We're a research group and we want our own survey aircraft: a hexacopter with a ground penetrating radar under it. We'd use it to look for pipes, old walls and soil layers about 2 m down in dry ground, and deeper in ice. It flies slow lines about 2 m above the surface, so it has to keep its height over rough ground. Partner groups want the same set, so plan for 30 a year. It must lift 6 kg, radar included, for at least 12 minutes, and weigh under 18 kg in all. With the rotors turning it can be 1.9 m across, as we launch from a trailer. While it scans, keep metal and other conductors out of the space beside and below the radar case. If a motor dies, it has to land under control.

It travels by van and must pack down to 800 x 800 mm on the floor with radar and landing gear still on. We also fly to sites, so no battery may exceed 100 Wh. It has to survive a 3 g landing, even if one end of the gear touches first, with 70 mm free under the radar for stubble. Expect dust and wet grass; we don't fly in rain. We need to be able to change an arm in the field with hand tools.

The radar must also come off quickly and work on the ground with our survey wheel. The wheel has an 8-pin M12 plug, the charger a 4-pin M12, and data go by RJ45 or wireless. Our other instruments clamp to 12 mm round rails at 155 mm centres, so keep those. A small-lot precision workshop will build it. It can't cut carbon fibre, and one fitter does the assembly by hand.

The designer's answer:

**What the survey asks of the aircraft**

I allow 9.5 kg for the aircraft with batteries and 5.2 kg for the radar. With the full 6 kg payload that makes 15.5 kg, or 152 N. Four load cases follow:
- Hover: 152 / 6 = 25 N a rotor.
- Full thrust: 50 N a rotor, a ratio of 2, so that it can climb away from rising ground.
- Level 3 g landing with this radar: 14.7 x 9.81 x 3 / 2 = 216 N on each leg (228 N with the full 6 kg).
- The same 216 N at one end of a skid.

**Six discs that still fold above the ground**

The 1.9 m limit would admit propellers of about 610 mm, which would need some 13 % less power than 533 mm ones. But the arms must fold downward beside the radar, and their hinges are 493 mm above the ground. The longer arms would strike the ground before they hung straight. With 533 mm propellers and 419 mm from hinge to motor, a folded pod hangs about 40 mm clear. Three arms with stacked pairs of the same rotors lose too: they sweep half the area and would need up to 40 % more power.

Each arm is a 28 x 26 mm carbon tube, bought cut and drilled. Full thrust gives 50 x 0.387 = 19 N m at the mouth of its root fitting, or 35 MPa. Thrust presses the root's back against the hinge bracket, up to 39 mm above the pin, so the pin sees about 540 N. The hand-turned lock carries only the arm's weight.

The motors lean 3 degrees sideways, by turns. In hover that adds 25 x sin 3° x 0.57 = 0.75 N m of yaw torque a rotor, about as much as the propeller's own reaction.

**Motor torque and 100 Wh packs**

A 533 mm disc needs 172 W ideally to give 25.3 N. With a rotor efficiency of 0.65 that is 265 W, or 0.72 N m at an expected 3,500 rpm, against a rated 0.8. Full thrust takes about 1.42 N m against a peak of 1.45, which is a thin margin.

One large battery would break the luggage limit. Six packs of 22.2 V and 4.5 Ah hold 99.9 Wh each. They slide in between the arms and form three strings at 44.4 V. With 85 % of the charge used and a drive efficiency of 0.8, they give about 15 minutes.

The blades fold on steel bushes and straighten as they spin. Each motor runs on two 698 bearings. Their spacers differ by 0.04 mm, so the end screw takes out the play without crushing the balls.

**Getting the legs out of the radar's view**

Fixed legs would stand just under 10 mm from the case throughout a scan. Glass-fibre legs would conduct less, but would be more flexible at the same size. I use carbon legs that swing 70 degrees outward until they lie level, with their axes 206 mm above the radar's lid.

A leg weighs about 0.25 kg with its centre roughly 0.3 m out, so it needs 0.25 x 9.81 x 0.3 = 0.74 N m. A 22 mm gearmotor on an M5 screw gives an estimated 1.3 N m after friction and takes 5 s. A tension spring helps it. The screw locks itself, so there is no brake, and limit switches stop the motor before the slot's ends.

**Landing on one end of a skid**

In a level landing the foot is 159 mm outside the leg's pivot: 216 x 0.159 = 34 N m. The screw holds that with about 1,200 N, or 95 MPa in its 4 mm core. A washer and nut pass it to a flanged bush, not to the gearbox.

If a skid's end touches first, 216 x 0.236 = 51 N m acts fore and aft as well. The 25 x 23 mm leg tube then sees about 130 MPa at its collar. The 16 x 14 mm skid tube sees more: 216 x 0.198 = 43 N m at the edge of its tee, or about 257 MPa. Its maker must confirm that strength before release. Two 7075 beams on edge, 29.4 mm apart, take the moment as about 1,750 N up in one and down in the other. Their outer screws run on into the side arms' hinge brackets, so the thin hub plate doesn't carry this load alone. I estimate 220 MPa in a beam, to be tested.

**A case that the waves pass through**

The case is 380 x 320 mm at its rim and 159 mm high, as wide as the lowered legs allow. Lid and tub are vacuum formed in ABS, which is transparent to the radar; 4 and 5 degrees of draft let them leave the mould. A foam gasket, squeezed from 3 to 2 mm, and sealed ports keep out dust and wet grass.

Transmitting and receiving antennas lie on the floor, 180 mm apart, each under absorber and a metal hood. Battery and control board sit on a deck above the hoods. The antenna boards are only 196 mm long, while half a wave at 500 MHz is 300 mm, so low frequencies go out weakly.

**Hanging it and keeping its height**

A sling would let the radar swing and blur both height and position. Four bent 16 x 5 mm aluminium struts hold it instead, with an estimated sway of 1 mm per g. They hang from clamps on the 12 mm rails, which are 155 mm apart. A laser altimeter looks down just ahead of the case. The radar has its own 94 Wh battery and sends data by Wi-Fi, so no cable joins it to the aircraft, and four M4 screws release it.

**Thirty sets from a small workshop**

The flat hub plates are laser-cut 7075, since the shop can't cut carbon. Brackets, roots and blade hubs are milled, and shafts and bushes turned. Pods, battery bays and the legs' collars and tees are powder-printed nylon, which suits their ribs and hollows at this number. Sockets for the arm and leg tubes are bored after printing. Only the blades justify injection moulds: they need thin, repeatable sections, and there are 180 of each hand a year. Tubes, bearings, stators, magnets, gearmotors and flight electronics are bought.

**Leads, assembly and changing an arm**

Two supply leads and a signal lead run through each arm to a speed controller under its motor. They lie in waves in the tube, which pay out as the arm folds. A braided sleeve guards them at the hinge.

The hub is built upward from its bottom plate: power board, battery bays and brackets, then the retracts from below, and the top plate. Arms follow, then avionics, legs, radar, propellers and batteries. To change an arm, the fitter lifts the cover, unplugs the two GNSS leads that run in through its windows, lifts the avionics deck out of its 152 mm hatch and pulls the arm's plugs. The hinge pin then comes out through the empty battery bay beside it.

**Check against the brief**

- Payload 6 kg: thrust is twice the weight by calculation; to be tested because of the thin torque margin.
- Mass: not shown yet. The 15.5 kg at full payload rests on my allowance; the parts' masses must be added up, and thrust ratio, endurance and landing loads corrected to suit.
- Endurance: about 15 minutes calculated; to be tested.
- Width: met, 1.67 m with rotors turning.
- Packed size: met, about 690 x 550 mm with blades folded toward the hub. With the legs on, the side arms stop at 81 degrees on rubber feet.
- Batteries: met, 99.9 and 94 Wh.
- Clear space round the radar: met with the legs up, as no conductor of the aircraft is then beside or below the case.
- Ground clearance: met, 85 mm.
- 3 g landing, level or on a skid's end: to be tested.
- Dead motor: with the opposite one stopped, four give 200 N against 152 N; control is to be tested.
- Height keeping: to be tested.
- Dust and wet grass: the radar is sealed, but the motors and the hub are open and vented; to be tested, with a coating on the power board and the speed controllers that isn't specified yet.
- Arm change: met, with hex keys and pliers.
- Quick removal: four screws and no cable; the time is to be tested.
- Rails and plugs: met, 12 mm at 155 mm centres; 4- and 8-pin M12, and RJ45.
- Thirty a year: the one fitter's hours for a set are still to be worked out.
- Ground use with the survey wheel: the radar has its own battery and a socket for the wheel; to be tested.
- Depth of 2 m in dry ground, and more in ice: to be tested. The short antennas are the main weakness, above all in wet clay; their signal budget has to be calculated first.

design.py (build123d, millimetres) builds the pieces and their assembly, and ends with product, the parts list, where each made piece names the folder of its shop programs. Its other words: bodies: what moves as one, the first standing still; joins: how the copies of a body hold; joints: a tree, each at 0 in the pose drawn; stops: copies that meet at the end of a range; loops: pins that close a linkage; couples: gears, screws, belts and cables; followers: pushed along until they touch; springs: their two ends; cables: drawn only; order: each copy with the way it comes from, and how far; show: about six seconds of the product at work; limbs: a latch, tab or flap that bends as part of its piece; yearly: how many are made in a year; spec: the ratings, loads, sizes and flows of such a product; drives: what moves each axis; tools: tool points with their payload; balances: it walks, flies, swims or balances; tolerances: datums, sizes and fits that matter, by piece. Part 1 of 5:

FILE: design.py
"""Folding hexacopter with an underslung ground penetrating radar. The nose is at +y."""

import math
from collections import defaultdict

from build123d import *


# Holes for standard screws
PITCH = {2: 0.4, 2.5: 0.45, 3: 0.5, 4: 0.7, 5: 0.8}
LEAD_IN = 0.5
CLEAR = {2.5: 2.9, 3: 3.4, 4: 4.5}
CLINCH_HOLE = {3: 4.2, 4: 6.35}  # the M4 nuts are blind
PILOT = 2.3  # for a 2.9 thread-forming screw in nylon
NUT_AF, NUT_H = 5.5, 2.4  # ISO 4032 M3
M3_WASHER_T, M5_WASHER_T = 0.5, 1  # ISO 7089
KEY_D, KEY_LEN, KEY_NOTCH, KEY_NOTCH_W, KEY_IN = 4, 32, 10, 4.1, 7  # ISO 2338 cross pins lie in notches in the ends of a leg's tube
LUG_HALF, LUG_R, LUG_OFF, SLIT = 7, 4.5, 7, 1.5  # slit clamps: ears, screw's distance from the tube, gap
TUBE_PLAY, CLAMP_GAP = 0.2, 2  # a sintered socket is bored so much over its tube, and its slit is so wide that it never shuts first


# Hub: two plates with six hinge brackets and six battery bays between them
PLATE_T, HUB_GAP = 2, 48
HUB_FLOOR = 484
HUB_TOP = HUB_FLOOR + HUB_GAP + PLATE_T
ARM_ANGLES = (60, 120, 180, 240, 300, 0)  # the first two carry the red pods
BAY_ANGLES = tuple(angle - 30 for angle in ARM_ANGLES)
PLATE_WAIST, PLATE_TIP_HALF = 118, 20.5
PLATE_WINDOW, PLATE_WINDOW_R = (34, 14), 64  # air windows
GROMMET, LOOM_GROMMET = (20, 15, 25, 2), (30, 24, 37, 2.2)  # hole, bore, flange and its thickness; the leads' plugs pass the bores
RADIO_WAY, LOOM_WAY = (59, 0), (-54, 4)
LEAD_SLOT_Y = 45.5  # leads go down through power board and bottom plate here
HATCH_D, HATCH_GAP = 152, 0.4  # under the cover the avionics deck lifts out of the top plate, and lays all plugs and fuses bare

# Arm hinge; sizes are from the pin
HINGE_R, HINGE_Z, ARM_RISE = 158, HUB_FLOOR + 9, 5
ARM_FOLD, SIDE_ARM_FOLD = 90, 81  # the side arms rest on the bumpers of the tees; with the legs pulled out for transport they too fold 90
PIN_D, PIN_PLAY, PIN_SHOULDER, PIN_HEAD_H = 6, 0.04, 1.5, 2
CLIPS, CLIP_T = {6: (5, 11), 8: (6, 12)}, 0.7  # DIN 6799 5 and 6, by the pin's diameter: groove and outside
PIN_WAY = 11  # the pin goes in and out through the next battery bay, when that is empty, and a hole in its wall
STOP_X, BRACKET_BACK, BRACKET_HALF, FORK_HALF, FORK_R = -18, -32, 20, 16.1, 9
BRACKET_WINDOW, BRACKET_WINDOW_Z = (18, 28), 15  # cable way
BRACKET_SCREW_X, BRACKET_SCREW_Y, BRACKET_THREADS = -23, 14.7, (7.5, 10.5)  # above and below, where the side brackets take the screws of the gear beams
BRACKET_SCREWS = [(BRACKET_SCREW_X, way * BRACKET_SCREW_Y) for way in (1, -1)]
AXIS_UP, SLEEVE_R, SLEEVE_END, SOCKET_FLOOR, ROOT_LUG_R, ROOT_HEEL = 24, 16, 32, -8, 8, 12
ROOT_WAY, RIVET_X, RIVET_HOLE, SLEEVE_START = 20, 14, 3.3, -4
WAY_LEAD, ROOT_MOUTH_X, ROOT_MOUTH = 1, -17.2, 2.8  # the cable way is chamfered on both stop faces
TOOTH_T, TOOTH_W, TOOTH_TOP = 7, 7, 49  # beside the middle, so that the lock wedges it as it shuts
LOCK_R, LOCK_HUB, LOCK_LEN, LOCK_H, LOCK_LIFT, LOCK_SEAT, LOCK_TURN = 132, 7.5, 30, 21, 2.2, 6.4, 90
LOCK_LUG, LOCK_LUG_R, LOCK_LUG_ARC, LOCK_SLOT = 2.6, 5.8, 20, 3.1  # two lugs in curved slots stop the lock
LOCK_TAIL, NOSE_HOLLOW = 14, 3.5
LOCK_ARCH, LOCK_ARCH_X, LOCK_ARCH_DEPTH, LOCK_GRIPS = (14, 16), -2, 1.2, (12, 15)  # a recess in each flank, and two grooves across the outer end
FRICTION_CORD = 2  # an O-ring under the screw's head takes up the lock's end play
DETENT_R, DETENT_ANGLE, DETENT_BALL, DETENT_HOLE = 10, 165, 4, 3  # a sprung ball clicks into the top plate when the lock is shut, and when it is open
DETENT_WIRE, DETENT_COILS, DETENT_FREE, DETENT_LEN = 0.6, 7, 12, 9  # 12 N on the ball, and about 8 N on the nose to turn the lock

# Arm and pod; pod and motor sizes are from where the tube's axis meets the motor's
TUBE_D, TUBE_WALL, ARM_REACH, MOTOR_CANT = 28, 1, 419, 3
POD_R, POD_WALL, POD_LOW, POD_TOP, DECK_LOW = 36, 2, -12, 13, 9
NECK_END, NECK_STOP, NECK_SIZE, POD_CLAMP_X = -68, -40, 33, -61
POD_BOSS_R, POD_BOSSES = 28, (90, 210, 330)
POD_SEAM_Z, SEAM_W, SEAM_DEPTH = 4, 0.8, 0.4
POD_RIVET_X = -60  # two rivets set the pod's cant and keep it on the tube
MOTOR_PLATE, MOTOR_PLATE_T, DECK_SPACER = (40, 22), 2, 6  # the motor's screws tighten on a plate and four spacers, and not on nylon
MOTOR_PAD_T, DECK_SPACER_LEN = 2.5, 5
PHASE_SLOT_Y, PHASE_PITCH = -24, 5
GRIP_X, GRIP_T, GRIP_BORE, GRIP_SQUEEZE = -52, 5, 7.4, 0.8  # holds the leads in the end of the tube
WAVES, WAVE_PITCH, WAVE_H = 8, 38, 9  # the leads lie in waves in the tube, which pay out as the arm folds
LENS_W, LENS_H, LENS_T, LENS_Z = 12, 8, 2, -4
SINK_LOW, SINK_PILOT, SINK_BOSS, ESC_Z, ESC_R = -15, -11, 6.6, -8, 32
SINK_GAP = 0.6  # the sink's rim stands clear of the pod's, so that its screws clamp the board between the bosses
PEDESTAL, PAD_T, PAD_GAP = (40, 20), 1, 0.8  # under all six transistors; the milled step from boss to pedestal alone sets the squeeze of the pad
FIN_PITCH, FIN_GAP, FIN_DEPTH, FINS, FIN_LEN = 6, 3, 1.5, 7, 36
BOARD_T = 1.6

# Motor: 6010 outrunner, 24 slots, 28 poles
BASE_Z, BASE_R, BASE_TOP, MOTOR_PCD = 12, 20, 17, 32
STATOR_Z, STATOR_R, STACK, STATOR_BORE, SLOTS, POLES = 20, 30, 10, 24, 24, 28
BEARING_BORE, BEARING_OD, BEARING_W, BEARING_TOP = 8, 19, 6, 32  # 698
SHAFT_END, NIP = BASE_Z + 0.5, 0.04  # the end screw clamps the inner rings on a spacer that is so much shorter than the outer one, and takes out their play
SPACER_TOLERANCE = 0.01  # either way, on the length of each spacer, so that the screw's force passes by the balls
BELL_R, RING_IN, RING_LOW, RING_TOP, SPIGOT_LOW = 33.5, 32.2, 15.5, 33, 30.5
CAP_IN, CAP_CEILING, CAP_EDGE, CAP_TOP, CAP_BOSS = 31, 36, 41, 44, 15
CAP_DISH, CAP_DISH_Z = (17, 31), 39.5  # the crown is sunk between its boss and a raised rim
VENTS, VENT_R, VENT_W, VENT_ARC = 6, 23.5, 10, 22
SHAFT_SEAT, SHAFT_HEAD, TIGHT, BOND = 10, 12, 0.03, 0.04

# Folding propeller, 21 x 7 inch
PROP_R, PROP_PITCH, BLADE_PIVOT, BLADE_ROOT_R, BLADE_T = 266.5, 178, 20, 9, 4.4
HUB_T, STRAP_T, HUB_SCREW_Y, HUB_SINK = 7, 3, 10.5, 6.8
EYE_D, EYE_PLAY, HUB_SEAT, STRAP_SEAT = 8, 0.2, 1.5, 1.2  # a blade turns on a steel bush, which is seated in hub and strap and clamped by its screw
WASHER_D, WASHER_T, BOW_T, BOW_GAP = 16, 0.5, 0.2, 0.7  # a bowed washer, 2 high when free, presses the blade with 15 N between two PTFE washers
BLADE_Z = CAP_TOP + HUB_T + WASHER_T + BLADE_T / 2
STRAP_Z = BLADE_Z + BLADE_T / 2 + WASHER_T + BOW_GAP
BLADE_FOLD = (-95, 110)  # toward the trailing and the leading edge
ROTOR_POSE = (81, 100, 88, 85, 95, 82)
# from the pivot: station, leading edge, trailing edge, share of the full twist, thickness, edge thickness
BLADE_ROWS = [(10, 9, -9, 0, BLADE_T, BLADE_T), (20, 13, -16, 0.3, 4.3, 2.4), (32, 19, -27, 0.64, 4.1, 1.2), (45, 23, -32, 0.82, 3.9, 1), (62, 24, -29, 0.95, 3.7, 1),
              (85, 21, -24, 1, 3.3, 0.9), (120, 18, -20, 1, 2.8, 0.9), (160, 15, -16, 1, 2.3, 0.9), (203, 12, -12, 1, 1.9, 0.9), (PROP_R - BLADE_PIVOT, 9, -9, 1, 1.5, 0.9)]
CAMBER, CHORD_STEPS = 0.04, (0, 0.06, 0.16, 0.3, 0.5, 0.75, 1)

# Battery and bay; x runs outward from the hub's centre, z up from the bottom plate
BAY_IN, BAY_OUT, BAY_HALF, BAY_WALL, BAY_PLAY = 82, 172, 42, 1.6, 0.3
BAY_EARS = [(96, 45.5), (96, -45.5)]
LATCH_X, LATCH_W, LATCH_ROOT, LATCH_TIP, BARB_Y, BARB, LATCH_LIFT = 147, 20, 16, -30, -23, 1.3, 3.2
LATCH_PAD = 1.3
CASE_IN, CASE_WALL, BATTERY_END = 86, 1.4, 194
CELLS = (100, 74, 36)  # six 6 mm pouch cells with their protection board; they lie on the case's floor, with 5.4 above them for scatter and swelling
CELL_PAD, CELL_PAD_X, CELL_PAD_Y = (70, 8, 8), 132, 31  # two strips of soft foam, squeezed by a third, hold them down; they lie near the walls, so that the roof stays flat
CAP_LAP, CAP_INSET, CAP_WALL = 6, 0.4, 2.5  # the cap is bonded over the end of the case
CONTACT_Z, CONTACT_PITCH, DATA_PITCH = 13, 14, 4  # two power blades, and two small ones for the pack's data
RIB_SIZE, RIB_START = 3, 116  # two ribs in a bay's lower corners stop an upturned pack at its mouth
ROOF_LINES, ROOF_LINE_Y = (127, 167), 12
GAUGE_LAMPS, GAUGE_BUTTON_Y = (-20, -12, -4, 4), 19

# Boards and avionics
POWER_LIFT, POWER_T, POWER_FLAT, POWER_CORNER, POWER_POST_R = 6, 2, 80, 85, 64
POWER_TOP = HUB_FLOOR + POWER_LIFT + POWER_T
ESC_PLUG_R, SIGNAL_PLUG, BATTERY_PLUG_R, WIRE_HOLE = 76, (65.5, 12), 74, 2.4
BLADE_PINS = [[(x, way * CONTACT_PITCH / 2) for x in (-3, 2)] for way in (1, -1)]  # two for each blade of a battery plug
DATA_PINS, DATA_HOLE = [(-3, way * DATA_PITCH / 2) for way in (1, -1)], 1
POWER_PLUGS = {"right leg": (17, 0), "left leg": (-17, 0), "controller": (-41, 0), "logger": (0, 26), "lamp": (0, -26), "right limits": (-16, -52), "left limits": (16, 52)}
ESC_PADS, ESC_SIGNAL, PHASE_PAD_Y, PHASE_PAD_PITCH = [(-26.8, -0.5), (-26.8, -6.5)], (-23.2, 6.6), -25, 8
CONTROLLER, CONTROLLER_Y = (64, 42, 19.5), 29
RADIO, RADIO_Y, RADIO_EARS, RADIO_EAR_T = (68, 44, 21), 28, (39, -39), 4
IMU, IMU_PITCH, SENSOR_TRAY, SENSOR_Y, DAMPER_D, DAMPER_H = (26, 34, 20), 28, (90, 36), -26, 12, 8
LAMP, LAMP_Y = (27, 10, 27), -110

# Faceted cover: distances of its two sets of six facets from the axis, at the foot and at the top
COVER_H, COVER_WALL, COVER_POINTS, COVER_SIDES = 52, 2, (79, 69), (88, 60)
COVER_POST, COVER_SEAT, COVER_PEG_R, COVER_PEGS = 40, 45, 81, (30, 150, 270)

# GNSS masts
MAST_AT, MAST_SCREW_Y, MAST_PIVOT, MAST_TONGUE, MAST_FORK, MAST_FOLD = (109, 25), 10.5, 40, 6, 4, 90
MAST_D, MAST_SEAT, MAST_LEN, DISC_R, DISH_H, DISC_H = 6, 10, 112, 31, 4, 7
DISC_LAMP, DISC_LAMP_Y = 3, 10

# Retracting legs, alike on both sides, with skids fore and aft
LEG_X, LEG_Z, LEG_SPLAY, LEG_SWING = 112, HUB_FLOOR - 34, 20, 70
LEG_D, SKID_D, SKID_LEN, SKID_CAP_R, SKID_CAP_LEN, SKID_CAP_DEEP, SKID_CAP_WAIST = 25, 16, 486, 14, 25, 16, 9
LEG_LEN = (LEG_Z - SKID_CAP_R) / math.cos(math.radians(LEG_SPLAY))
LEAD_Z, LEAD_D, LEAD_TIP, LEAD_NOSE, LEAD_NECK, COUPLING_D = 19, 5, 20, 23.5, 4, 11
NUT_X = LEAD_Z * math.tan(math.radians(LEG_SWING / 2))
NUT_D, NUT_HALF, NUT_PIN, NUT_END = 12, 4.8, 7, 22.5
OVERTRAVEL = 1.5  # the pin trips a limit switch at each end, and stops so far short of the end of its slot
LIMIT_X, LIMIT_Z = 12.3, 9
EAR_ANGLE, EAR_HALF, EAR_TIP, EAR_ROOT, EAR_GAP = 90 - LEG_SWING / 2 - LEG_SPLAY, 9, 27, 12.5, 5
EAR_SLOT, EAR_SLOT_END = NUT_PIN + 0.08, LEAD_Z - 0.5
TRUNNION_HALF, TRUNNION_R, SHOULDER, SPIGOT_D, SPIGOT_END, SPIGOT_BORE = 11.5, 10, -20, 22.85, -65, 16
LEG_PIN_D, BEAM_T, BEAM_END, BEAM_STEP, BEAM_WAIST = 8, 6, 35, 13, 9  # a landing on the end of a skid gives 51 N m, or 1,750 N up in one beam and down in the other
BEAM_IN, BEAM_OUT, BEAM_TOP = BRACKET_SCREW_Y - BEAM_T / 2, BRACKET_SCREW_Y + BEAM_T / 2, HUB_FLOOR - PLATE_T - LEG_Z
BEAM_SCREWS = [(HINGE_R + BRACKET_SCREW_X, BEAM_STEP), (40, BEAM_WAIST)]  # from the hub's centre, and the seat of the head; the outer one goes on into the hinge bracket
BEAM_RELIEF, BEAM_WINDOW = (32, 3), (56, 9)
BULKHEAD_BACK, BULKHEAD_FRONT, BULKHEAD_H, TENON_Z, TENON_H = -47.5, -26, 30, 15, 10
BULKHEAD_SCREWS, TIE_AT, TIE_D = [(-42, 4.5), (-31.5, 4.5)], (29, 20), 6
BUSH_BORE, BUSH_OD, BUSH_LEN, BUSH_FLANGE_T = 6, 8, 4, 1  # flanged composite bush 6 x 8 x 4
BUSH_BACK = BULKHEAD_FRONT - 6.5  # two bushes back to back: the front flange takes the landing load, the rear one the lifting load
GEARMOTOR_SEAT, SET_SCREW_X = -31, -39.5
COLLAR_R, COLLAR_SEAT, COLLAR_STOP, COLLAR_END, COLLAR_CLAMP = 16, 23, -28, -54, -47
TEE_FLOOR, TEE_TOP, TEE_R, TEE_SLEEVE_R, TEE_SLEEVE_LEN = 12, 64, 17, 12.5, 76
TEE_SLIT, TEE_CLAMP, TEE_EAR, TEE_SEAT, TEE_LEVER = 36, 56, (19, 16), 6, 18.5  # foot of the slit, screw, ears across and high, seats of the screw's head and of the lever
TEE_TURN = 35  # the clamp is turned so far round the leg that its lever stands over the skid, out of the way of a folded side arm at any setting
TEE_GUSSET_T, TEE_GUSSET_LEN, TEE_GUSSET_Z = 8, 60, 24
BUMPER_D, BUMPER_TIP, BUMPER_H, BUMPER_X = 10, 8.4, 3, 26  # a stick-on rubber foot takes a folded side arm by the plain of its heat sink, so far beyond the motor's axis
BUMPER_BOSS, BUMPER_RECESS, BUMPER_PLAY = 14, 0.8, 0.4  # its seat on the tee
LEG_TUBE_LEN = LEG_LEN + COLLAR_STOP - TEE_FLOOR
LEVER_T, LEVER_LEN, LEVER_BOSS = 5, 14, 12  # a leg's levers stand on bosses, so that they turn all round; with the leg up, the collar's passes 1.3 outside the gear beam
SPRING_D, SPRING_WIRE, SPRING_Y, SPRING_TOP, SPRING_LOW, HOOK_POST = 7, 0.9, 24, (27, 6), (18, -150), 4
SPRING_FREE, SPRING_COILS = 100, 96
AERIAL_Y, AERIAL_D, AERIAL_LEN, AERIAL_LEAN, AERIAL_GRIP = 38, 9, 125, 15, 14

# Payload frame: two 12 mm rails, 155 apart
RAIL_D, RAIL_X, RAIL_Z, RAIL_LEN = 12, 77.5, HUB_FLOOR - 56, 200
HANGER_Y, HANGER_T, HANGER_BOSS, HANGER_SCREW_X, HANGER_WEB = 62, 6, 9.5, 36, 7
CLAMP_Y, CLAMP_W, CLAMP_HALF, CLAMP_SCREW, CLAMP_SLIT = 72, 10, 10, 12.5, 3
TRAY_T = 3
TRAY_Z = RAIL_Z - CLAMP_HALF - TRAY_T
LOGGER, ALTIMETER, ALTIMETER_Y = (85, 58, 26), (30, 20, 24), 182
STRUT_W, STRUT_T, STRUT_BEND, STRUT_HEADING, STRUT_SPAN, STRUT_TAB, STRUT_END, STRUT_END_R = 16, 5, 6.5, 15, 64, 16, 8, 5  # so thick that the radar sways 1 mm at 1 g sideways

# Radar case, square to the airframe and as wide as the legs allow; its wall is what a 5 mm sheet thins to
RADAR_FLOOR, RADAR_SEAM, RADAR_TOP, SHELL_T, GASKET_T, GASKET_GAP = 85, 159, 244, 3, 3, 2
RIM, RIM_R, RIM_LOW, RIM_TOP, RIM_SKIRT, RIM_WIDTH = (380, 320), 50, 156, 174, 2.5, 17
LID_DRAFT, TUB_DRAFT, LID_EDGE, TUB_EDGE = 4, 5, 8, 14
RIM_SCREWS = [(x, y * 151.5) for x in (-130, -43, 43, 130) for y in (1, -1)] + [(x * 181.5, y) for y in (-90, 0, 90) for x in (1, -1)]  # from below
RIM_SPACER = 6  # a spacer round each screw sets the squeeze of the foam
RECESS_DEPTH, RECESS_W = 7, 20
# centre, radius, first angle, sweep
CRESCENTS = [((80, 8), 70, 78, 86), ((80, 8), 70, 200, 62), ((-80, 8), 70, 28, 52), ((-80, 8), 70, 272, 48)]
RECESS_BAR, RECESS_BAR_LEN, DIMPLE_AT, VENT_AT, VENT_HOLE = (-70, 10), 46, (143, 113), (0, 12), 5
FOOT_X = RAIL_X - CLAMP_SCREW + STRUT_SPAN * math.cos(math.radians(STRUT_HEADING))
FOOT_Y = CLAMP_Y + STRUT_SPAN * math.sin(math.radians(STRUT_HEADING))
BACKING_W, BACKING_T = 26, 3
PORT_Z, PORTS = 208, {"charging": (-66, 16), "data": (-22, 20), "wheel": (22, 16), "power": (66, 16)}  # in the front wall
SEAL_T, SEAL_GAP, RIM_BOND = 1, 0.8, 0.2  # seals and bond line take up the scatter of the formed wall

# Inside the radar
ANTENNA_X, ANTENNA, FEED_PITCH, FEED_H, FEED_BOARD = 90, (96, 196), 14, 6, (44, 38)
ABSORBER_T, ABSORBERS, WELL = 25, 2, (54, 48)
HOOD, HOOD_T, HOOD_FOOT, HOOD_GAP, HOOD_HOLE = (104, 206), 2, 17, 5, 27
FLOOR_FRAME, FLOOR_FRAME_R, FLOOR_FRAME_T, FLOOR_SEAT_H = (304, 244), 13, 2, 6  # fills the flat of the tub's floor; the hoods are screwed to its four seats
FOOT_SCREWS, FOOT_HOLE = [(x * 32, y * 114) for x in (1, -1) for y in (1, -1)], 4
FOOT_PEG, FOOT_PEG_Y, FOOT_PEG_PLAY = 5, 116, 0.3  # a notch in each foot of a hood takes a peg
INSERT_D, INSERT_LEN = 4, 4  # heat-set, M3
HOOD_H = BOARD_T + ABSORBERS * ABSORBER_T + HOOD_T
HOOD_SCREWS = [(0, 80), (0, -80)]
DECK, DECK_T, DECK_HOLE = (300, 236), 2, 4.6  # wide holes under washers take up the scatter of frame and hoods
DECK_Z = RADAR_FLOOR + SHELL_T + HOOD_H
PACK, PACK_Y, PACK_STRAP_W, PACK_STRAP_T, PACK_STRAP_FOOT = (130, 72, 40), -46, 30, 1.5, 18
PACK_PAD, PACK_PAD_T, PACK_PAD_GAP = (30, 60), 5, 3.4  # foam under the strap, and at each end of the pack
CONTROL_BOARD, CONTROL_Y, CONTROL_LIFT = (110, 76), 58, 8
CONTROL_POSTS = [(x, y) for x in (-50, 50) for y in (-33, 33)]
CONTROL_PLUGS = {"charging": (-34, 27), "data": (-12, 25), "wheel": (13, 27), "power": (34, 27), "battery": (-30, -29), "pulser": (43, -4), "sampler": (-43, -4)}
FEED_PLUG, JACK_PEGS = (15, 0), [(-5.7, 3), (5.7, 3)]

UP, DOWN, PLUS_X, MINUS_X, PLUS_Y, MINUS_Y = (0, 0, 1), (0, 0, -1), (1, 0, 0), (-1, 0, 0), (0, 1, 0), (0, -1, 0)
CORNERS, FLIP = ((1, 1), (-1, 1), (-1, -1), (1, -1)), Rot(180, 0, 0)
STANDING, HANGING = (Align.CENTER, Align.CENTER, Align.MIN), (Align.CENTER, Align.CENTER, Align.MAX)


def polar(radius, angle):
    return radius * math.cos(math.radians(angle)), radius * math.sin(math.radians(angle))


def swung(point, angle):
    """A point of the plane, turned about the origin."""
    c, s = polar(1, angle)
    return point[0] * c - point[1] * s, point[0] * s + point[1] * c


def facing(point, way, across=None):
    """The place at a point whose z runs that way."""
    return Plane(point, x_dir=across, z_dir=way).location


def outline(points, plane=Plane.XZ, radius=0):
    """A sketch through the points, with all its corners rounded to the radius."""
    with BuildSketch(plane) as sketch:
        with BuildLine():
            Polyline(*points, close=True)
        make_face()
        if radius:
            fillet(sketch.vertices(), radius)
    return sketch.sketch


def rounded(size, radius, plane=Plane.XY):
    with BuildSketch(plane) as sketch:
        RectangleRounded(size[0], size[1], radius)
    return sketch.sketch


def boss(d, start, way, length, mode=Mode.ADD):
    with Locations(facing(start, way)):
        Cylinder(d / 2, length, align=STANDING, mode=mode)


def hole(d, start, way, depth):
    boss(d, start, way, depth, Mode.SUBTRACT)


def seat(d, start, way, depth, lead=LEAD_IN):
    """A bore with a lead-in chamfer at its mouth."""
    hole(d, start, way, depth)
    with Locations(facing(start, way)):
        Cone(d / 2 + lead, d / 2, lead, align=STANDING, mode=Mode.SUBTRACT)


def tapped(d, start, way, depth):
    """A blind thread, with its core hole three pitches deeper."""
    hole(d, start, way, depth)
    hole(d - PITCH[d], start, way, depth + 3 * PITCH[d])


def block(x, y, z, mode=Mode.ADD):
    """A box between the given ends on each axis."""
    with Locations((min(x), min(y), min(z))):
        Box(abs(x[1] - x[0]), abs(y[1] - y[0]), abs(z[1] - z[0]), align=Align.MIN, mode=mode)


def nut_pocket(place, depth=NUT_H):
    with BuildSketch(Plane(place)) as hexagon:
        RegularPolygon(NUT_AF / 2 + 0.1, 6, major_radius=False)
    extrude(hexagon.sketch, depth, mode=Mode.SUBTRACT)


def clamp_ears(place, raised=0):
    """The ears of a slit clamp: the screw lies along z of the place, the tube toward -x. One holds a hexagon; the other may carry a boss for a lever."""
    with BuildSketch(Plane(place)) as ear:
        Circle(LUG_R)
        Rectangle(LUG_OFF + 3, 2 * LUG_R, align=(Align.MAX, Align.CENTER))
    extrude(ear.sketch, LUG_HALF, both=True)
    with Locations(place * Pos(0, 0, -LUG_HALF)):
        if raised:
            Cylinder(LUG_R - 0.5, 2 * LUG_HALF + raised, align=STANDING)
        Cylinder(CLEAR[3] / 2, 2 * LUG_HALF + raised, align=STANDING, mode=Mode.SUBTRACT)
    nut_pocket(place * Pos(0, 0, -LUG_HALF))


def bent_section(points, thickness, radius, plane=Plane.XZ):
    """The section of a bent strip whose middle runs through the points."""
    with BuildSketch(plane) as section:
        with BuildLine() as middle:
            FilletPolyline(*points, radius=radius + thickness / 2)
        trace(middle.line, thickness)
    return section.sketch


# ---------------------------------------------------------------- Units as their data sheets give them

DRIVE_D = 22  # gearbox diameter
DRIVE_MOTOR = 21.9  # motor diameter
DRIVE_GEAR = 18.1  # gearbox length
DRIVE_CAN = 32  # motor length behind it
DRIVE_SHAFT = 4  # shaft diameter
DRIVE_FLAT = 3.5  # shaft thickness at the flat
DRIVE_CUT = 8  # length of the flat
DRIVE_E = 12  # shaft length from the front face
DRIVE_BOSS = 12  # centring boss diameter
DRIVE_BH = 2  # centring boss height
DRIVE_PCD = 17  # bolt circle
DRIVE_N = 4  # tapped holes
DRIVE_MS = 2.5  # thread of the holes
DRIVE_DEEP = 4  # depth of the holes


def make_drive_gearbox():
    with BuildPart() as box:
        with Locations((0, 0, -DRIVE_GEAR / 2)):
            Cylinder(DRIVE_D / 2, DRIVE_GEAR)
        chamfer(box.edges(), 0.4)
        with BuildSketch(Plane.XY.offset(-DRIVE_DEEP - 1), Plane.XY.offset(2 - DRIVE_GEAR)):
            Circle(DRIVE_D / 2)
            Circle(DRIVE_D / 2 - 0.4, mode=Mode.SUBTRACT)
        extrude(amount=0.5, mode=Mode.SUBTRACT)  # joints of front cover, ring gear and motor flange
        with Locations((0, 0, DRIVE_BH / 2)):
            Cylinder(DRIVE_BOSS / 2, DRIVE_BH)
        with PolarLocations(DRIVE_PCD / 2, DRIVE_N, 45):
            Cylinder(DRIVE_MS / 2, 2 * DRIVE_DEEP, mode=Mode.SUBTRACT)
        Cylinder(DRIVE_SHAFT / 2 + 0.1, 2 * DRIVE_DEEP, mode=Mode.SUBTRACT)
    return box.part


def make_drive_motor():
    end = -DRIVE_GEAR - DRIVE_CAN
    with BuildPart() as motor:
        with Locations((0, 0, end + DRIVE_CAN / 2)):
            Cylinder(DRIVE_MOTOR / 2, DRIVE_CAN)
        fillet(motor.edges().group_by(Axis.Z)[0], DRIVE_MOTOR * 0.03)
        with Locations((0, 0, end + DRIVE_CAN * 0.45)):
            Cylinder(DRIVE_MOTOR / 2 + 0.08, DRIVE_CAN * 0.6)  # flux ring rolled round the can
        with Locations((0, 0, end - 1)):
            Cylinder(DRIVE_MOTOR * 0.16, 2)  # rear bearing
        with Locations((DRIVE_MOTOR * 0.33, 0, end - 2.5), (-DRIVE_MOTOR * 0.33, 0, end - 2.5)):
            Box(0.5, DRIVE_MOTOR * 0.09, 7)  # terminals
    return motor.part


def make_drive_shaft():
    with BuildPart() as shaft:
        with Locations((0, 0, (DRIVE_E - DRIVE_DEEP) / 2)):
            Cylinder(DRIVE_SHAFT / 2, DRIVE_E + DRIVE_DEEP)
        chamfer(shaft.edges().group_by(Axis.Z)[-1], 0.4)
        with Locations((DRIVE_FLAT, 0, DRIVE_E - DRIVE_CUT / 2)):
            Box(DRIVE_SHAFT, DRIVE_SHAFT, DRIVE_CUT, mode=Mode.SUBTRACT)  # the flat
    return shaft.part


BUSH_FLANGE = 12  # flange diameter
BUSH_LEAD = 0.6  # length of the 20 degree lead-in outside


def make_dry_bush():
    lead = BUSH_LEAD * math.tan(math.radians(20))
    with BuildPart() as bush:
        with Locations((0, 0, BUSH_FLANGE_T - BUSH_LEN)):
            Cylinder(BUSH_OD / 2, BUSH_LEN, align=STANDING)
        chamfer(bush.edges().filter_by(GeomType.CIRCLE).sort_by(Axis.Z)[0], BUSH_LEAD, lead, reference=bush.faces().filter_by(GeomType.CYLINDER)[0])
        Cylinder(BUSH_FLANGE / 2, BUSH_FLANGE_T, align=STANDING)
        Cylinder(BUSH_BORE / 2, 3 * BUSH_LEN, mode=Mode.SUBTRACT)
        fillet(bush.edges().filter_by(GeomType.CIRCLE).group_by(Axis.Z)[-1].sort_by(SortBy.RADIUS)[0], 0.9 * BUSH_FLANGE_T)  # the bend
        with Locations((0, -BUSH_FLANGE / 2, 0)):
            Box(0.1 + 0.008 * BUSH_OD, BUSH_FLANGE, 3 * BUSH_LEN, mode=Mode.SUBTRACT)  # the joint
    return bush.part


RIVET_D = 3.2  # body diameter
RIVET_GRIP = 3  # stack that it is set in
RIVET_HEAD = 6.7  # head diameter
RIVET_RIM = 0.45  # thickness of the head's rim, over the sheet
RIVET_CROWN = 1.3  # height of the head over the sheet
RIVET_BULB = 4.6  # diameter of the set blind end
RIVET_MANDREL = 2  # mandrel diameter


def make_rivet_body():
    bore, back = RIVET_MANDREL / 2, -RIVET_GRIP
    with BuildPart() as body:
        with BuildSketch(Plane.XZ):
            with BuildLine():
                Polyline((RIVET_HEAD / 2, RIVET_RIM), (RIVET_HEAD / 2, 0), (RIVET_D / 2, 0), (RIVET_D / 2, back))
                Spline((RIVET_D / 2, back), (RIVET_BULB / 2, back - 0.4 * RIVET_D), (0.54 * RIVET_D, back - RIVET_D), tangents=((1, 0), (-0.2, -1)))  # swollen by the mandrel
                Polyline((0.54 * RIVET_D, back - RIVET_D), (bore, back - RIVET_D), (bore, RIVET_CROWN))
                ThreePointArc((bore, RIVET_CROWN), (0.32 * RIVET_HEAD, RIVET_RIM + 0.72 * (RIVET_CROWN - RIVET_RIM)), (RIVET_HEAD / 2, RIVET_RIM))
            make_face()
        revolve(axis=Axis.Z)
    return body.part


def make_rivet_mandrel():
    top, tail = 0.3 * RIVET_CROWN, -RIVET_GRIP - RIVET_D
    with BuildPart() as mandrel:
        with Locations((0, 0, (top + tail) / 2)):
            Cylinder(RIVET_MANDREL / 2, top - tail)  # broken off inside the head
        with Locations((0, 0, tail - 0.2 * RIVET_D)):
            Cylinder(0.46 * RIVET_D, 0.4 * RIVET_D)
        fillet(mandrel.edges().group_by(Axis.Z)[0], 0.25 * RIVET_D)
    return mandrel.part


POST_M = 3  # thread, major diameter
POST_L = 40  # length
POST_AF = 5.5  # width across flats
POST_DEPTH = 8  # thread depth from each end


def make_post_standoff():
    with BuildPart() as standoff:
        Cylinder(0.59 * POST_AF, POST_L, align=STANDING)
        chamfer(standoff.edges().filter_by(GeomType.CIRCLE), 0.08 * POST_AF)  # turned ends, which cut the hexagon's corners
        with BuildSketch():
            RegularPolygon(POST_AF / 2, 6, major_radius=False, rotation=30)
        extrude(amount=POST_L, mode=Mode.INTERSECT)
        with Locations((0, 0, 0), (0, 0, POST_L - POST_DEPTH)):
            Cylinder(POST_M / 2, POST_DEPTH, align=STANDING, mode=Mode.SUBTRACT)  # threads, at their major diameter
    return standoff.part


STUD_M = 3  # both threads, major diameter
STUD_PITCH = 0.5  # thread pitch
STUD_L = 6  # length of the hexagon, the height that it gives
STUD_STUD = 6  # stud length
STUD_AF = 5.5  # width across flats
STUD_DEPTH = 4.5  # female thread depth


def make_stud_standoff():
    with BuildPart() as standoff:
        Cylinder(0.59 * STUD_AF, STUD_L, align=STANDING)
        chamfer(standoff.edges().filter_by(GeomType.CIRCLE), 0.08 * STUD_AF)  # turned ends, which cut the hexagon's corners
        with BuildSketch():
            RegularPolygon(STUD_AF / 2, 6, major_radius=False, rotation=30)
        extrude(amount=STUD_L, mode=Mode.INTERSECT)
        with Locations((0, 0, STUD_L)):
            Cylinder(STUD_M / 2, STUD_DEPTH, align=HANGING, mode=Mode.SUBTRACT)  # female thread, at its major diameter
        Cylinder(STUD_M / 2 - 0.65 * STUD_PITCH, 1.5 * STUD_PITCH, align=HANGING)  # undercut
        with Locations((0, 0, -1.5 * STUD_PITCH)):
            Cylinder(STUD_M / 2, STUD_STUD - 1.5 * STUD_PITCH, align=HANGING)  # stud
        chamfer(standoff.edges().group_by(Axis.Z)[0], 0.6 * STUD_PITCH)
    return standoff.part


FOUR_PINS = [polar(2.75, angle) for angle in range(45, 360, 90)], 1  # contacts' places, and the pin diameter of the plug
EIGHT_PINS = [(-1.206, 2.472), (-2.684, 0.599), (-2.141, -1.725), (0.014, -2.75), (2.159, -1.704), (2.678, 0.625), (1.181, 2.484), (0, 0)], 0.8  # takes no plug with four pins
SOCKET_KEYW = 0.9  # width of the keyway
SOCKET_MATE = 12  # inner thread, which takes the screw of a cable plug with pins, pitch 1 mm
SOCKET_CORE = 8.4  # insert diameter
SOCKET_DEEP = 9  # depth of the room for the plug
SOCKET_THREAD = 16  # thread in the panel
SOCKET_FACE = 4  # front end above the seat
SOCKET_TAIL = 15  # housing behind the seat
SOCKET_CUP = 4  # length of the solder ends
SOCKET_L = 23  # length overall
SOCKET_FLANGE = 20  # flange diameter
SOCKET_FT = 4  # flange thickness
SOCKET_NUT = 19  # nut across flats
SOCKET_NZ = -5  # where the nut begins
SOCKET_NUTT = 3  # nut thickness


def make_socket_shell():
    with BuildPart() as shell:
        with Locations((0, 0, -SOCKET_TAIL)):
            Cylinder(SOCKET_THREAD / 2, SOCKET_TAIL + SOCKET_FACE, align=STANDING)
        Cylinder(SOCKET_FLANGE / 2, SOCKET_FT, align=STANDING)
        chamfer(shell.faces().sort_by(Axis.Z)[-1].edges(), 0.4)
        Cylinder(SOCKET_MATE / 2, 3 * SOCKET_L, mode=Mode.SUBTRACT)
    return shell.part


def make_socket_insert(spots, pin):
    with BuildPart() as insert:
        with Locations((0, 0, -SOCKET_TAIL)):
            Cylinder(SOCKET_MATE / 2 - 0.03, SOCKET_TAIL + SOCKET_FACE - SOCKET_DEEP, align=STANDING)
            Cylinder(SOCKET_CORE / 2, SOCKET_TAIL + SOCKET_FACE - 0.5, align=STANDING)
        with Locations((0, SOCKET_CORE / 2, SOCKET_FACE)):
            Box(SOCKET_KEYW, 0.7, 2 * SOCKET_DEEP, mode=Mode.SUBTRACT)  # keyway of the coding
        with Locations(*spots):
            Cylinder(pin / 2 + 0.23, 3 * SOCKET_L, mode=Mode.SUBTRACT)
    return insert.part


def make_socket_contacts(spots, pin):
    with BuildPart() as contacts:
        with BuildSketch(Plane.XY.offset(-SOCKET_TAIL - SOCKET_CUP)):
            with Locations(*spots):
                Circle(pin / 2 + 0.2)
        extrude(amount=SOCKET_L - 0.8)
        for z, depth in ((SOCKET_FACE - 0.8, -SOCKET_DEEP), (-SOCKET_TAIL - SOCKET_CUP, SOCKET_CUP - 0.8)):  # for the plug's pins, and for the solder
            with BuildSketch(Plane.XY.offset(z)):
                with Locations(*spots):
                    Circle(pin / 2 + 0.02)
            extrude(amount=depth, mode=Mode.SUBTRACT)
    return contacts.part


def make_socket_nut():
    with BuildPart() as nut:
        with BuildSketch(Plane.XY.offset(SOCKET_NZ)):
            RegularPolygon(SOCKET_NUT / 2, 6, major_radius=False)
            Circle(SOCKET_THREAD / 2 + 0.04, mode=Mode.SUBTRACT)
        extrude(amount=SOCKET_NUTT)
    return nut.part


PUSH_BARREL = 16  # barrel thread, major diameter
PUSH_HEAD = 18  # head diameter
PUSH_HEAD_H = 2  # head height
PUSH_BUTTON = 12  # button diameter
PUSH_RAISE = 0.3  # how far the button stands above the head
PUSH_TRAVEL = 2.5  # button travel
PUSH_THREAD_L = 15  # threaded length behind the panel's front
PUSH_DEPTH = 26  # depth behind the panel's front, without the tabs
PUSH_TABS = [(-4, 0), (0, 0), (4, 0), (0, -4), (0, 4)]  # tabs' places, x and y
PUSH_TAB_L = 7  # tab length
PUSH_NUT = 18  # nut across flats
PUSH_PANEL = 2  # panel thickness for which the nut is drawn
PUSH_RING = 14.4  # diameter of the light ring


def make_push_body():
    with BuildPart() as body:
        with Locations((0, 0, PUSH_HEAD_H / 2)):
            Cylinder(PUSH_HEAD / 2, PUSH_HEAD_H)
        chamfer(body.edges().sort_by(Axis.Z)[-1], 0.8)
        with Locations((0, 0, -PUSH_THREAD_L / 2)):
            Cylinder(PUSH_BARREL / 2, PUSH_THREAD_L)
        with Locations((0, 0, -PUSH_DEPTH / 2)):
            Cylinder(PUSH_BARREL / 2 - 1, PUSH_DEPTH)  # plastic switch block
        with Locations(*[(x, y, -PUSH_DEPTH - PUSH_TAB_L / 2) for x, y in PUSH_TABS]):
            Box(0.5, 2.8, PUSH_TAB_L)
        with Locations(*[Location((x, y, -PUSH_DEPTH - PUSH_TAB_L + 2), (0, 90, 0)) for x, y in PUSH_TABS]):
            Cylinder(0.6, 1, mode=Mode.SUBTRACT)
        with Locations((0, 0, PUSH_HEAD_H)):
            Cylinder(PUSH_RING / 2, 0.5, mode=Mode.SUBTRACT)
        with Locations((0, 0, PUSH_HEAD_H - 2.6 - PUSH_TRAVEL)):
            Cylinder(PUSH_BUTTON / 2 + 0.1, 9, align=STANDING, mode=Mode.SUBTRACT)
    return body.part


def make_push_button():
    with BuildPart() as button:
        with Locations((0, 0, PUSH_HEAD_H - 2.5)):
            Cylinder(PUSH_BUTTON / 2, 2.5 + PUSH_RAISE, align=STANDING)
        fillet(button.edges().sort_by(Axis.Z)[-1], 0.25)
    return button.part


def make_push_nut():
    with BuildPart() as nut:
        with BuildSketch(Plane.XY.offset(-PUSH_PANEL)):
            RegularPolygon(PUSH_NUT / 2, 6, major_radius=False)
            Circle(PUSH_BARREL / 2 + 0.04, mode=Mode.SUBTRACT)
        extrude(amount=-3)
    return nut.part


PIVOT_D = 5  # shoulder diameter, h8
PIVOT_L = 10  # shoulder length, +0.25 / 0
PIVOT_M = 4  # thread, major diameter
PIVOT_PITCH = 0.7  # thread pitch
PIVOT_B = 8  # thread length below the shoulder, neck included
PIVOT_NECK = 3  # neck diameter between thread and shoulder
PIVOT_NECKW = 2  # neck length, without thread
PIVOT_RELIEF = 1  # grinding relief under the head, where the shoulder doesn't guide
PIVOT_HEAD = 9  # head diameter
PIVOT_K = 4  # head height
PIVOT_HEX = 2.5  # hexagon socket, across flats
PIVOT_SOCKET = 2  # socket depth


def make_pivot_screw():
    with BuildPart() as screw:
        with Locations((0, 0, PIVOT_L + PIVOT_K)):
            Cylinder(PIVOT_HEAD / 2, PIVOT_K, align=HANGING)
        chamfer(screw.edges().group_by(Axis.Z)[-1], 0.04 * PIVOT_HEAD)
        with BuildSketch(Plane.XY.offset(PIVOT_L + PIVOT_K)):
            RegularPolygon(PIVOT_HEX / 2, 6, major_radius=False)
        extrude(amount=-PIVOT_SOCKET, mode=Mode.SUBTRACT)
        with Locations((0, 0, PIVOT_L)):
            Cylinder(0.47 * PIVOT_D, PIVOT_RELIEF, align=HANGING)
        with Locations((0, 0, PIVOT_L - PIVOT_RELIEF)):
            Cylinder(PIVOT_D / 2, PIVOT_L - PIVOT_RELIEF, align=HANGING)  # the ground shoulder
        chamfer(screw.edges().group_by(Axis.Z)[0], 0.03 * PIVOT_D)
        Cylinder(PIVOT_NECK / 2, PIVOT_NECKW, align=HANGING)
        with Locations((0, 0, -PIVOT_NECKW)):
            Cylinder(PIVOT_M / 2, PIVOT_B - PIVOT_NECKW, align=HANGING)  # the thread, at its major diameter
        chamfer(screw.edges().group_by(Axis.Z)[0], 0.6 * PIVOT_PITCH)
    return screw.part


def make_rubber_grommet(panel_hole, bore, flange, thick):
    with BuildPart() as grommet:
        with Locations((0, 0, thick / 2), (0, 0, -PLATE_T - thick / 2)):
            Cylinder(flange / 2, thick)
        fillet(grommet.edges(), 0.4 * thick)
        boss(panel_hole, (0, 0, 0), DOWN, PLATE_T)  # the groove that the panel sits in
        hole(bore, (0, 0, thick), DOWN, PLATE_T + 2 * thick)
        fillet(grommet.edges().filter_by(GeomType.CIRCLE).filter_by(lambda e: abs(e.radius - bore / 2) < 0.01), 0.2 * thick)
    return grommet.part


LIMIT_L = 12.8  # case length
LIMIT_H = 6.5  # case height
LIMIT_T = 5.8  # case thickness
LIMIT_BELOW = 1.5  # mounting holes above the case's foot
LIMIT_PITCH = 6.5  # between the mounting holes
LIMIT_HOLE = 2.1  # mounting hole
LIMIT_PX = -2.5  # plunger from the middle, along x
LIMIT_PD = 2  # plunger diameter
LIMIT_TX = [-5, 0, 5]  # terminals along x
LIMIT_TERM_L = 3.5  # terminal length
LIMIT_FREE = 7.5  # plunger's top at rest, above the holes; it switches 0.4 lower
LIMIT_TRAVEL = 1.5  # most that it may be pressed


def make_limit_case():
    top = LIMIT_H - LIMIT_BELOW
    with BuildPart() as case:
        block((-LIMIT_L / 2, LIMIT_L / 2), (-LIMIT_BELOW, top), (0, LIMIT_T))
        chamfer(case.edges().filter_by(Axis.Z), 0.4)
        for way in (1, -1):
            hole(LIMIT_HOLE, (way * LIMIT_PITCH / 2, 0, 0), UP, LIMIT_T)
        hole(LIMIT_PD + 0.1, (LIMIT_PX, top, LIMIT_T / 2), MINUS_Y, 2 + LIMIT_TRAVEL)  # the plunger's guide
        with Locations(*[(x, -LIMIT_BELOW - LIMIT_TERM_L / 2, LIMIT_T / 2) for x in LIMIT_TX]):
            Box(0.5, LIMIT_TERM_L, 1.8)  # terminals
    return case.part


def make_limit_plunger():
    foot, dome = LIMIT_H - LIMIT_BELOW - 2, LIMIT_FREE - LIMIT_PD / 2
    with BuildPart() as plunger:
        boss(LIMIT_PD, (LIMIT_PX, foot, LIMIT_T / 2), PLUS_Y, dome - foot)
        with Locations(facing((LIMIT_PX, dome, LIMIT_T / 2), PLUS_Y)):
            Sphere(LIMIT_PD / 2)
    return plunger.part


# ---------------------------------------------------------------- Hub

def on_arms(points):
    return [swung(point, angle) for angle in ARM_ANGLES for point in points]


HUB_HOLES = on_arms([(HINGE_R + x, y) for x, y in BRACKET_SCREWS]) + [swung(ear, angle) for angle in BAY_ANGLES for ear in BAY_EARS]
POWER_POSTS = on_arms([(POWER_POST_R, 0)])
AVIONICS_POSTS = [polar(POWER_POST_R, angle) for angle in ARM_ANGLES if angle % 180]  # four of the board's posts go on up to the avionics deck

BEAM_HOLES = [(x * BEAM_SCREWS[1][0], y * BRACKET_SCREW_Y) for x, y in CORNERS]
HANGER_HOLES = [(x * HANGER_SCREW_X, y * HANGER_Y) for y in (1, -1) for x in (1, -1)]
MASTS = {"right": Rot(0, 0, 30) * Pos(*MAST_AT, HUB_TOP), "left": Rot(0, 0, 150) * Pos(MAST_AT[0], -MAST_AT[1], HUB_TOP)}
MAST_HOLES = [tuple((mast * Pos(0, side * MAST_SCREW_Y)).position)[:2] for mast in MASTS.values() for side in (1, -1)]


def star(tip):
    """The hub plates' outline: a tip under each hinge, a straight waist over each bay."""
    x, y = swung((PLATE_WAIST, -BAY_HALF), 30)
    return outline([swung(p, a) for a in range(0, 360, 60) for p in ((x, -y), (tip, -PLATE_TIP_HALF), (tip, PLATE_TIP_HALF), (x, y))], Plane.XY, 4)


BOTTOM_WAYS = [(0, k * LEAD_SLOT_Y) for k in (-1, 0, 1)]
RADIO_HOLES = [(x, RADIO_Y) for x in RADIO_EARS]


def make_bottom_plate():
    with BuildPart() as plate:
        extrude(star(HINGE_R - ROOT_LUG_R), PLATE_T)  # the folded arms stop on its tips
        with Locations(*HUB_HOLES, *POWER_POSTS, *HANGER_HOLES):
            Hole(CLEAR[3] / 2)
        with Locations(*BEAM_HOLES):
            Hole(CLINCH_HOLE[3] / 2)
        with Locations(*BOTTOM_WAYS):
            Hole(GROMMET[0] / 2)
        with BuildSketch():
            with GridLocations(0, 2 * (BAY_IN + 6), 1, 2):
                RectangleRounded(*PLATE_WINDOW, 6)
        extrude(amount=PLATE_T, mode=Mode.SUBTRACT)
    return plate.part


def make_top_plate():
    with BuildPart() as plate:
        extrude(star(HINGE_R + STOP_X - 0.3), PLATE_T)
        Hole(HATCH_D / 2)
        with Locations(*HUB_HOLES, *MAST_HOLES, *(polar(COVER_PEG_R, a) for a in COVER_PEGS)):
            Hole(CLEAR[3] / 2)
        with PolarLocations(LOCK_R, 6):
            Hole(PIVOT_D / 2 + 0.2)
            with Locations(*(polar(DETENT_R, DETENT_ANGLE + turn) for turn in (0, LOCK_TURN))):
                Hole(DETENT_HOLE / 2)
        half = (LOCK_TURN + LOCK_LUG_ARC) / 2 - math.degrees((LOCK_SLOT - LOCK_LUG) / 2 / LOCK_LUG_R)
        with BuildSketch():
            with PolarLocations(LOCK_R, 6), PolarLocations(0, 2, 90):
                SlotArc(Edge.make_circle(LOCK_LUG_R, start_angle=-half, end_angle=half), LOCK_SLOT)
        extrude(amount=PLATE_T, mode=Mode.SUBTRACT)
    return plate.part


def make_avionics_deck():
    with BuildPart() as deck:
        with BuildSketch():
            Circle(HATCH_D / 2 - HATCH_GAP)
            for d, places in ((CLEAR[3], [(0, 0), *AVIONICS_POSTS, *RADIO_HOLES]), (GROMMET[0], [RADIO_WAY]), (LOOM_GROMMET[0], [LOOM_WAY])):
                with Locations(*places):
                    Circle(d / 2, mode=Mode.SUBTRACT)
            with GridLocations(0, 2 * PLATE_WINDOW_R, 1, 2):
                RectangleRounded(*PLATE_WINDOW, 6, mode=Mode.SUBTRACT)
        extrude(amount=PLATE_T)
    return deck.part


BRACKET_LOW, BRACKET_TOP = HUB_FLOOR - HINGE_Z, HUB_FLOOR + HUB_GAP - HINGE_Z


def pin_hole(half, d=PIN_D):
    """The reamed hole of a pivot along y, chamfered at both ends."""
    for way in (1, -1):
        seat(d, (0, way * half, 0), (0, -way, 0), half, 0.3)


def make_hinge_bracket():
    with BuildPart() as bracket:
        with BuildSketch(Plane.XZ):
            with BuildLine():
                Polyline(polar(FORK_R, 30), (STOP_X + 6, BRACKET_TOP), (BRACKET_BACK, BRACKET_TOP), (BRACKET_BACK, BRACKET_LOW), (0, BRACKET_LOW))
                CenterArc((0, 0), FORK_R, -90, 120)
            make_face()
        extrude(amount=BRACKET_HALF, both=True)
        pin_hole(BRACKET_HALF)
        block((STOP_X, FORK_R), (-FORK_HALF, FORK_HALF), (BRACKET_LOW, BRACKET_TOP), Mode.SUBTRACT)
        extrude(rounded(BRACKET_WINDOW, 6, Plane.YZ.offset(BRACKET_BACK).shift_origin((BRACKET_BACK, 0, BRACKET_WINDOW_Z))), STOP_X - BRACKET_BACK, mode=Mode.SUBTRACT)
        chamfer(bracket.faces().filter_by(Plane.YZ).sort_by(Axis.X)[-1].inner_wires()[0].edges(), WAY_LEAD)
        for x, y in BRACKET_SCREWS:
            tapped(3, (x, y, BRACKET_TOP), DOWN, BRACKET_THREADS[0])
            tapped(3, (x, y, BRACKET_LOW), UP, BRACKET_THREADS[1])
        hole(4, (LOCK_R - HINGE_R, 0, BRACKET_TOP), DOWN, BRACKET_TOP - BRACKET_WINDOW_Z)
    return bracket.part


def pin_profile(d, grip):
    """A headed pin along -z, with a groove for an E-clip just beyond the grip."""
    r, root, head, groove, end = (d - PIN_PLAY) / 2, CLIPS[d][0] / 2, d / 2 + PIN_SHOULDER, -grip - 0.1, -grip - 3
    return [(0, end), (r - 0.4, end), (r, end + 0.4), (r, groove - CLIP_T - 0.1), (root, groove - CLIP_T - 0.1), (root, groove), (r, groove), (r, 0),
            (head, 0), (head, PIN_HEAD_H - 0.5), (head - 0.5, PIN_HEAD_H), (0, PIN_HEAD_H)]


def turned(profile):
    with BuildPart() as piece:
        revolve(outline(profile), Axis.Z)
    return piece.part


def make_hinge_pin():
    return turned(pin_profile(PIN_D, 2 * BRACKET_HALF))


def make_arm_root():
    """The tube's axis runs along x, AXIS_UP over the pin; the back face is upright when the arm is raised."""
    def raised(x, z):
        return swung((x, z), -ARM_RISE)

    top = AXIS_UP + SLEEVE_R
    deck = top / math.cos(math.radians(ARM_RISE)) + (STOP_X + TOOTH_T) * math.tan(math.radians(ARM_RISE))
    with BuildPart() as root:
        with BuildSketch(Plane.XZ) as side:
            with BuildLine():
                Polyline(raised(0, -ROOT_LUG_R), raised(ROOT_HEEL, -ROOT_LUG_R), (SLEEVE_END, AXIS_UP - SLEEVE_R - 1), (SLEEVE_END, top), raised(STOP_X + TOOTH_T, deck),
                         raised(STOP_X + TOOTH_T, TOOTH_TOP), raised(STOP_X, TOOTH_TOP), raised(STOP_X, 10), raised(*polar(ROOT_LUG_R, 215)))
                CenterArc((0, 0), ROOT_LUG_R, 215 - ARM_RISE, 55)
            make_face()
            fillet(side.vertices().sort_by_distance(raised(STOP_X + TOOTH_T, deck))[0], 3.2)
        extrude(amount=SLEEVE_R, both=True)
        pin_hole(SLEEVE_R)
        with BuildSketch(Plane.YZ.offset(SLEEVE_START)):  # round top of the sleeve
            with Locations((0, AXIS_UP)):
                Rectangle(2 * SLEEVE_R, SLEEVE_R, align=(Align.CENTER, Align.MIN))
                Circle(SLEEVE_R, mode=Mode.SUBTRACT)
        extrude(amount=SLEEVE_END - SLEEVE_START, mode=Mode.SUBTRACT)
        for beside in ((0, SLEEVE_R), (-TOOTH_W, -SLEEVE_R)):  # leaves the tooth that the lock hooks over
            block((STOP_X, 0), beside, (top, TOOTH_TOP + 5), Mode.SUBTRACT)
        seat(TUBE_D + 0.1, (SLEEVE_END, 0, AXIS_UP), MINUS_X, SLEEVE_END - SOCKET_FLOOR)
        seat(ROOT_WAY, (ROOT_MOUTH_X, 0, AXIS_UP), PLUS_X, SOCKET_FLOOR - ROOT_MOUTH_X, ROOT_MOUTH)
        hole(RIVET_HOLE, (RIVET_X, -SLEEVE_R, AXIS_UP), PLUS_Y, 2 * SLEEVE_R)
    return root.part


DETENT_AT = polar(DETENT_R, DETENT_ANGLE)
BALL_Z = math.sqrt(DETENT_BALL ** 2 - DETENT_HOLE ** 2) / 2
DETENT_FOOT = BALL_Z + math.sqrt(DETENT_BALL ** 2 - (DETENT_BALL - 2 * DETENT_WIRE) ** 2) / 2  # where the spring sits on the ball


def make_arm_lock():
    notch = HINGE_R + STOP_X + TOOTH_T - LOCK_R
    middle = (LOCK_LEN - LOCK_TAIL) / 2
    with BuildPart() as lock:
        loft([rounded((LOCK_LEN + LOCK_TAIL - less, 2 * LOCK_HUB - less), 5 - less / 2, Plane((middle, 0, z))) for z, less in ((LOCK_LIFT, 0), (LOCK_H, 3))])
        fillet(lock.edges().group_by(Axis.Z)[-1], 2)
        for way in (1, -1):
            flank = Plane((LOCK_ARCH_X, way * (LOCK_HUB - LOCK_ARCH_DEPTH), 0), x_dir=PLUS_X, z_dir=(0, way, 0))
            extrude(rounded(LOCK_ARCH, 3, flank), LOCK_ARCH_DEPTH, mode=Mode.SUBTRACT)
        for z in LOCK_GRIPS:
            block((LOCK_LEN - 2, LOCK_LEN), (-LOCK_HUB, LOCK_HUB), (z, z + 1), Mode.SUBTRACT)
        boss(2 * LOCK_HUB - 0.4, (0, 0, 0), UP, LOCK_LIFT + 1)
        extrude(rounded((14, 9), 4, Plane((LOCK_LEN - 2, 0, LOCK_LIFT))), 6)  # thumb nose
        hole(NOSE_HOLLOW, (LOCK_LEN + 5, 0, LOCK_LIFT + 3), MINUS_X, 4)
        boss(DETENT_BALL + 2.4, (*DETENT_AT, 0.8), UP, LOCK_LIFT)  # guides the ball below its middle
        hole(DETENT_BALL + 0.3, (*DETENT_AT, 0), UP, DETENT_FOOT + DETENT_LEN)
        with BuildSketch():  # the tooth swings into this groove
            Rectangle(notch, 2 * notch, align=(Align.MIN, Align.CENTER))
            Circle(LOCK_HUB + 0.2, mode=Mode.SUBTRACT)
        extrude(amount=HINGE_Z + TOOTH_TOP - HUB_TOP + 0.8, mode=Mode.SUBTRACT)
        with BuildSketch():
            with PolarLocations(0, 2, 90 - LOCK_TURN / 2):
                SlotArc(Edge.make_circle(LOCK_LUG_R, start_angle=-LOCK_LUG_ARC / 2, end_angle=LOCK_LUG_ARC / 2), LOCK_LUG)
        extrude(amount=0.3 - PLATE_T)
        hole(PIVOT_D + 0.3, (0, 0, 0), UP, LOCK_H)
        hole(PIVOT_HEAD + 0.8, (0, 0, LOCK_SEAT), UP, LOCK_H)
    return lock.part


def make_detent_ball():
    with BuildPart() as ball:
        Sphere(DETENT_BALL / 2)
    return ball.part


def make_detent_spring():
    return make_ring(DETENT_BALL, DETENT_BALL - 2 * DETENT_WIRE, DETENT_LEN)


def make_tube(d, length):
    """A cut length of roll-wrapped carbon tube."""
    with BuildPart() as tube:
        boss(d, (0, 0, 0), UP, length)
        hole(d - 2 * TUBE_WALL, (0, 0, 0), UP, length)
    return tube.part


ARM_TUBE_LEN = ARM_REACH + NECK_STOP - SOCKET_FLOOR
ARM_TUBE_HOLES = RIVET_X - SOCKET_FLOOR, ARM_REACH + POD_RIVET_X - SOCKET_FLOOR  # from the root's end


def make_arm_tube(cant):
    """The tube's maker drills both ends in one jig, so that the rivets set the motor's cant."""
    with BuildPart() as tube:
        add(make_tube(TUBE_D, ARM_TUBE_LEN))
        for z, turn in zip(ARM_TUBE_HOLES, (0, cant)):
            hole(RIVET_HOLE, (*polar(TUBE_D, turn - 90), z), (*polar(1, turn + 90), 0), 2 * TUBE_D)
    return tube.part


def cover_body(inset):
    """Two six-sided frustums, turned 30 degrees to each other, leave six triangles and six trapezoids."""
    frustums = []
    for (foot, top), turn in ((COVER_POINTS, 30), (COVER_SIDES, 0)):
        slope = (foot - top) / COVER_H
        with BuildPart() as frustum:
            for z in (0, COVER_H - inset):
                with BuildSketch(Plane.XY.offset(z)):
                    RegularPolygon(foot - slope * z - inset * math.hypot(1, slope), 6, major_radius=False, rotation=turn)
            loft()
        frustums.append(frustum.part)
    return frustums[0] & frustums[1]


def make_top_cover():
    outside, room = cover_body(0), cover_body(COVER_WALL)
    with BuildPart() as cover:
        add(outside)
        add(room, mode=Mode.SUBTRACT)
        for angle in ARM_ANGLES:  # three cooling windows at the foot of each triangle
            wall = Plane((*polar(COVER_POINTS[0] - 10, angle), 0), x_dir=polar(1, angle + 90), z_dir=polar(1, angle))
            for window in ([(-31, 2), (-11, 2), (-11, 13), (-21, 13)], [(-8, 2), (8, 2), (8, 13), (-8, 13)], [(11, 2), (31, 2), (21, 13), (11, 13)]):
                extrude(outline(window, wall), 14, dir=wall.z_dir, mode=Mode.SUBTRACT)
        boss(11, (0, 0, COVER_POST), UP, COVER_H - COVER_POST - 1)
        hole(CLEAR[3], (0, 0, COVER_POST), UP, COVER_H)
        hole(6.5, (0, 0, COVER_SEAT), UP, COVER_H)
        for angle in COVER_PEGS:
            boss(8, (*polar(COVER_PEG_R + 1, angle), 0), UP, 2.5)
            boss(3, (*polar(COVER_PEG_R, angle), 0), DOWN, PLATE_T)
    return cover.part


def make_sensor_tray():
    with BuildPart() as tray:
        extrude(rounded(SENSOR_TRAY, 6), PLATE_T)
    return tray.part


def make_power_board():
    with BuildPart() as board:
        with BuildSketch():
            RegularPolygon(POWER_FLAT, 6, major_radius=False)
            RegularPolygon(POWER_CORNER, 6, major_radius=False, rotation=30, mode=Mode.INTERSECT)
            with Locations(*POWER_POSTS):
                Circle(1.6, mode=Mode.SUBTRACT)
            for d, pins in ((WIRE_HOLE, BLADE_PINS[0] + BLADE_PINS[1]), (DATA_HOLE, DATA_PINS)):
                with PolarLocations(BATTERY_PLUG_R, 6, BAY_ANGLES[0]), Locations(*pins):
                    Circle(d / 2, mode=Mode.SUBTRACT)
            Circle(8, mode=Mode.SUBTRACT)  # leads pass down here
            with GridLocations(0, 2 * LEAD_SLOT_Y, 1, 2):
                SlotOverall(18, 8, mode=Mode.SUBTRACT)
        extrude(amount=POWER_T)
    return board.part


# ---------------------------------------------------------------- Batteries

def sleeve(x, inset):
    """The section of a battery bay at x, less an inset all round."""
    return rounded((2 * (BAY_HALF - inset), HUB_GAP - 2 * inset), max(3.5 - inset, 0.8), Plane((x, 0, HUB_GAP / 2), x_dir=PLUS_Y, z_dir=PLUS_X))


CASE_INSET = BAY_WALL + BAY_PLAY
CELL_ROOM, CELL_FRONT = CASE_INSET + CASE_WALL, BATTERY_END - CAP_WALL  # case and cap have the same section inside


def key_ribs(x, more):
    """The section of the two lower corners of a bay, cut off on the slant of its ribs and so much further in."""
    side = RIB_SIZE + 2 * BAY_WALL + more * math.sqrt(2)
    with BuildSketch(Plane.YZ.offset(x)) as corners:
        Polygon((BAY_HALF, 0), (BAY_HALF, side), (BAY_HALF - side, 0), align=None)
        mirror(about=Plane.YZ)
    return corners.sketch
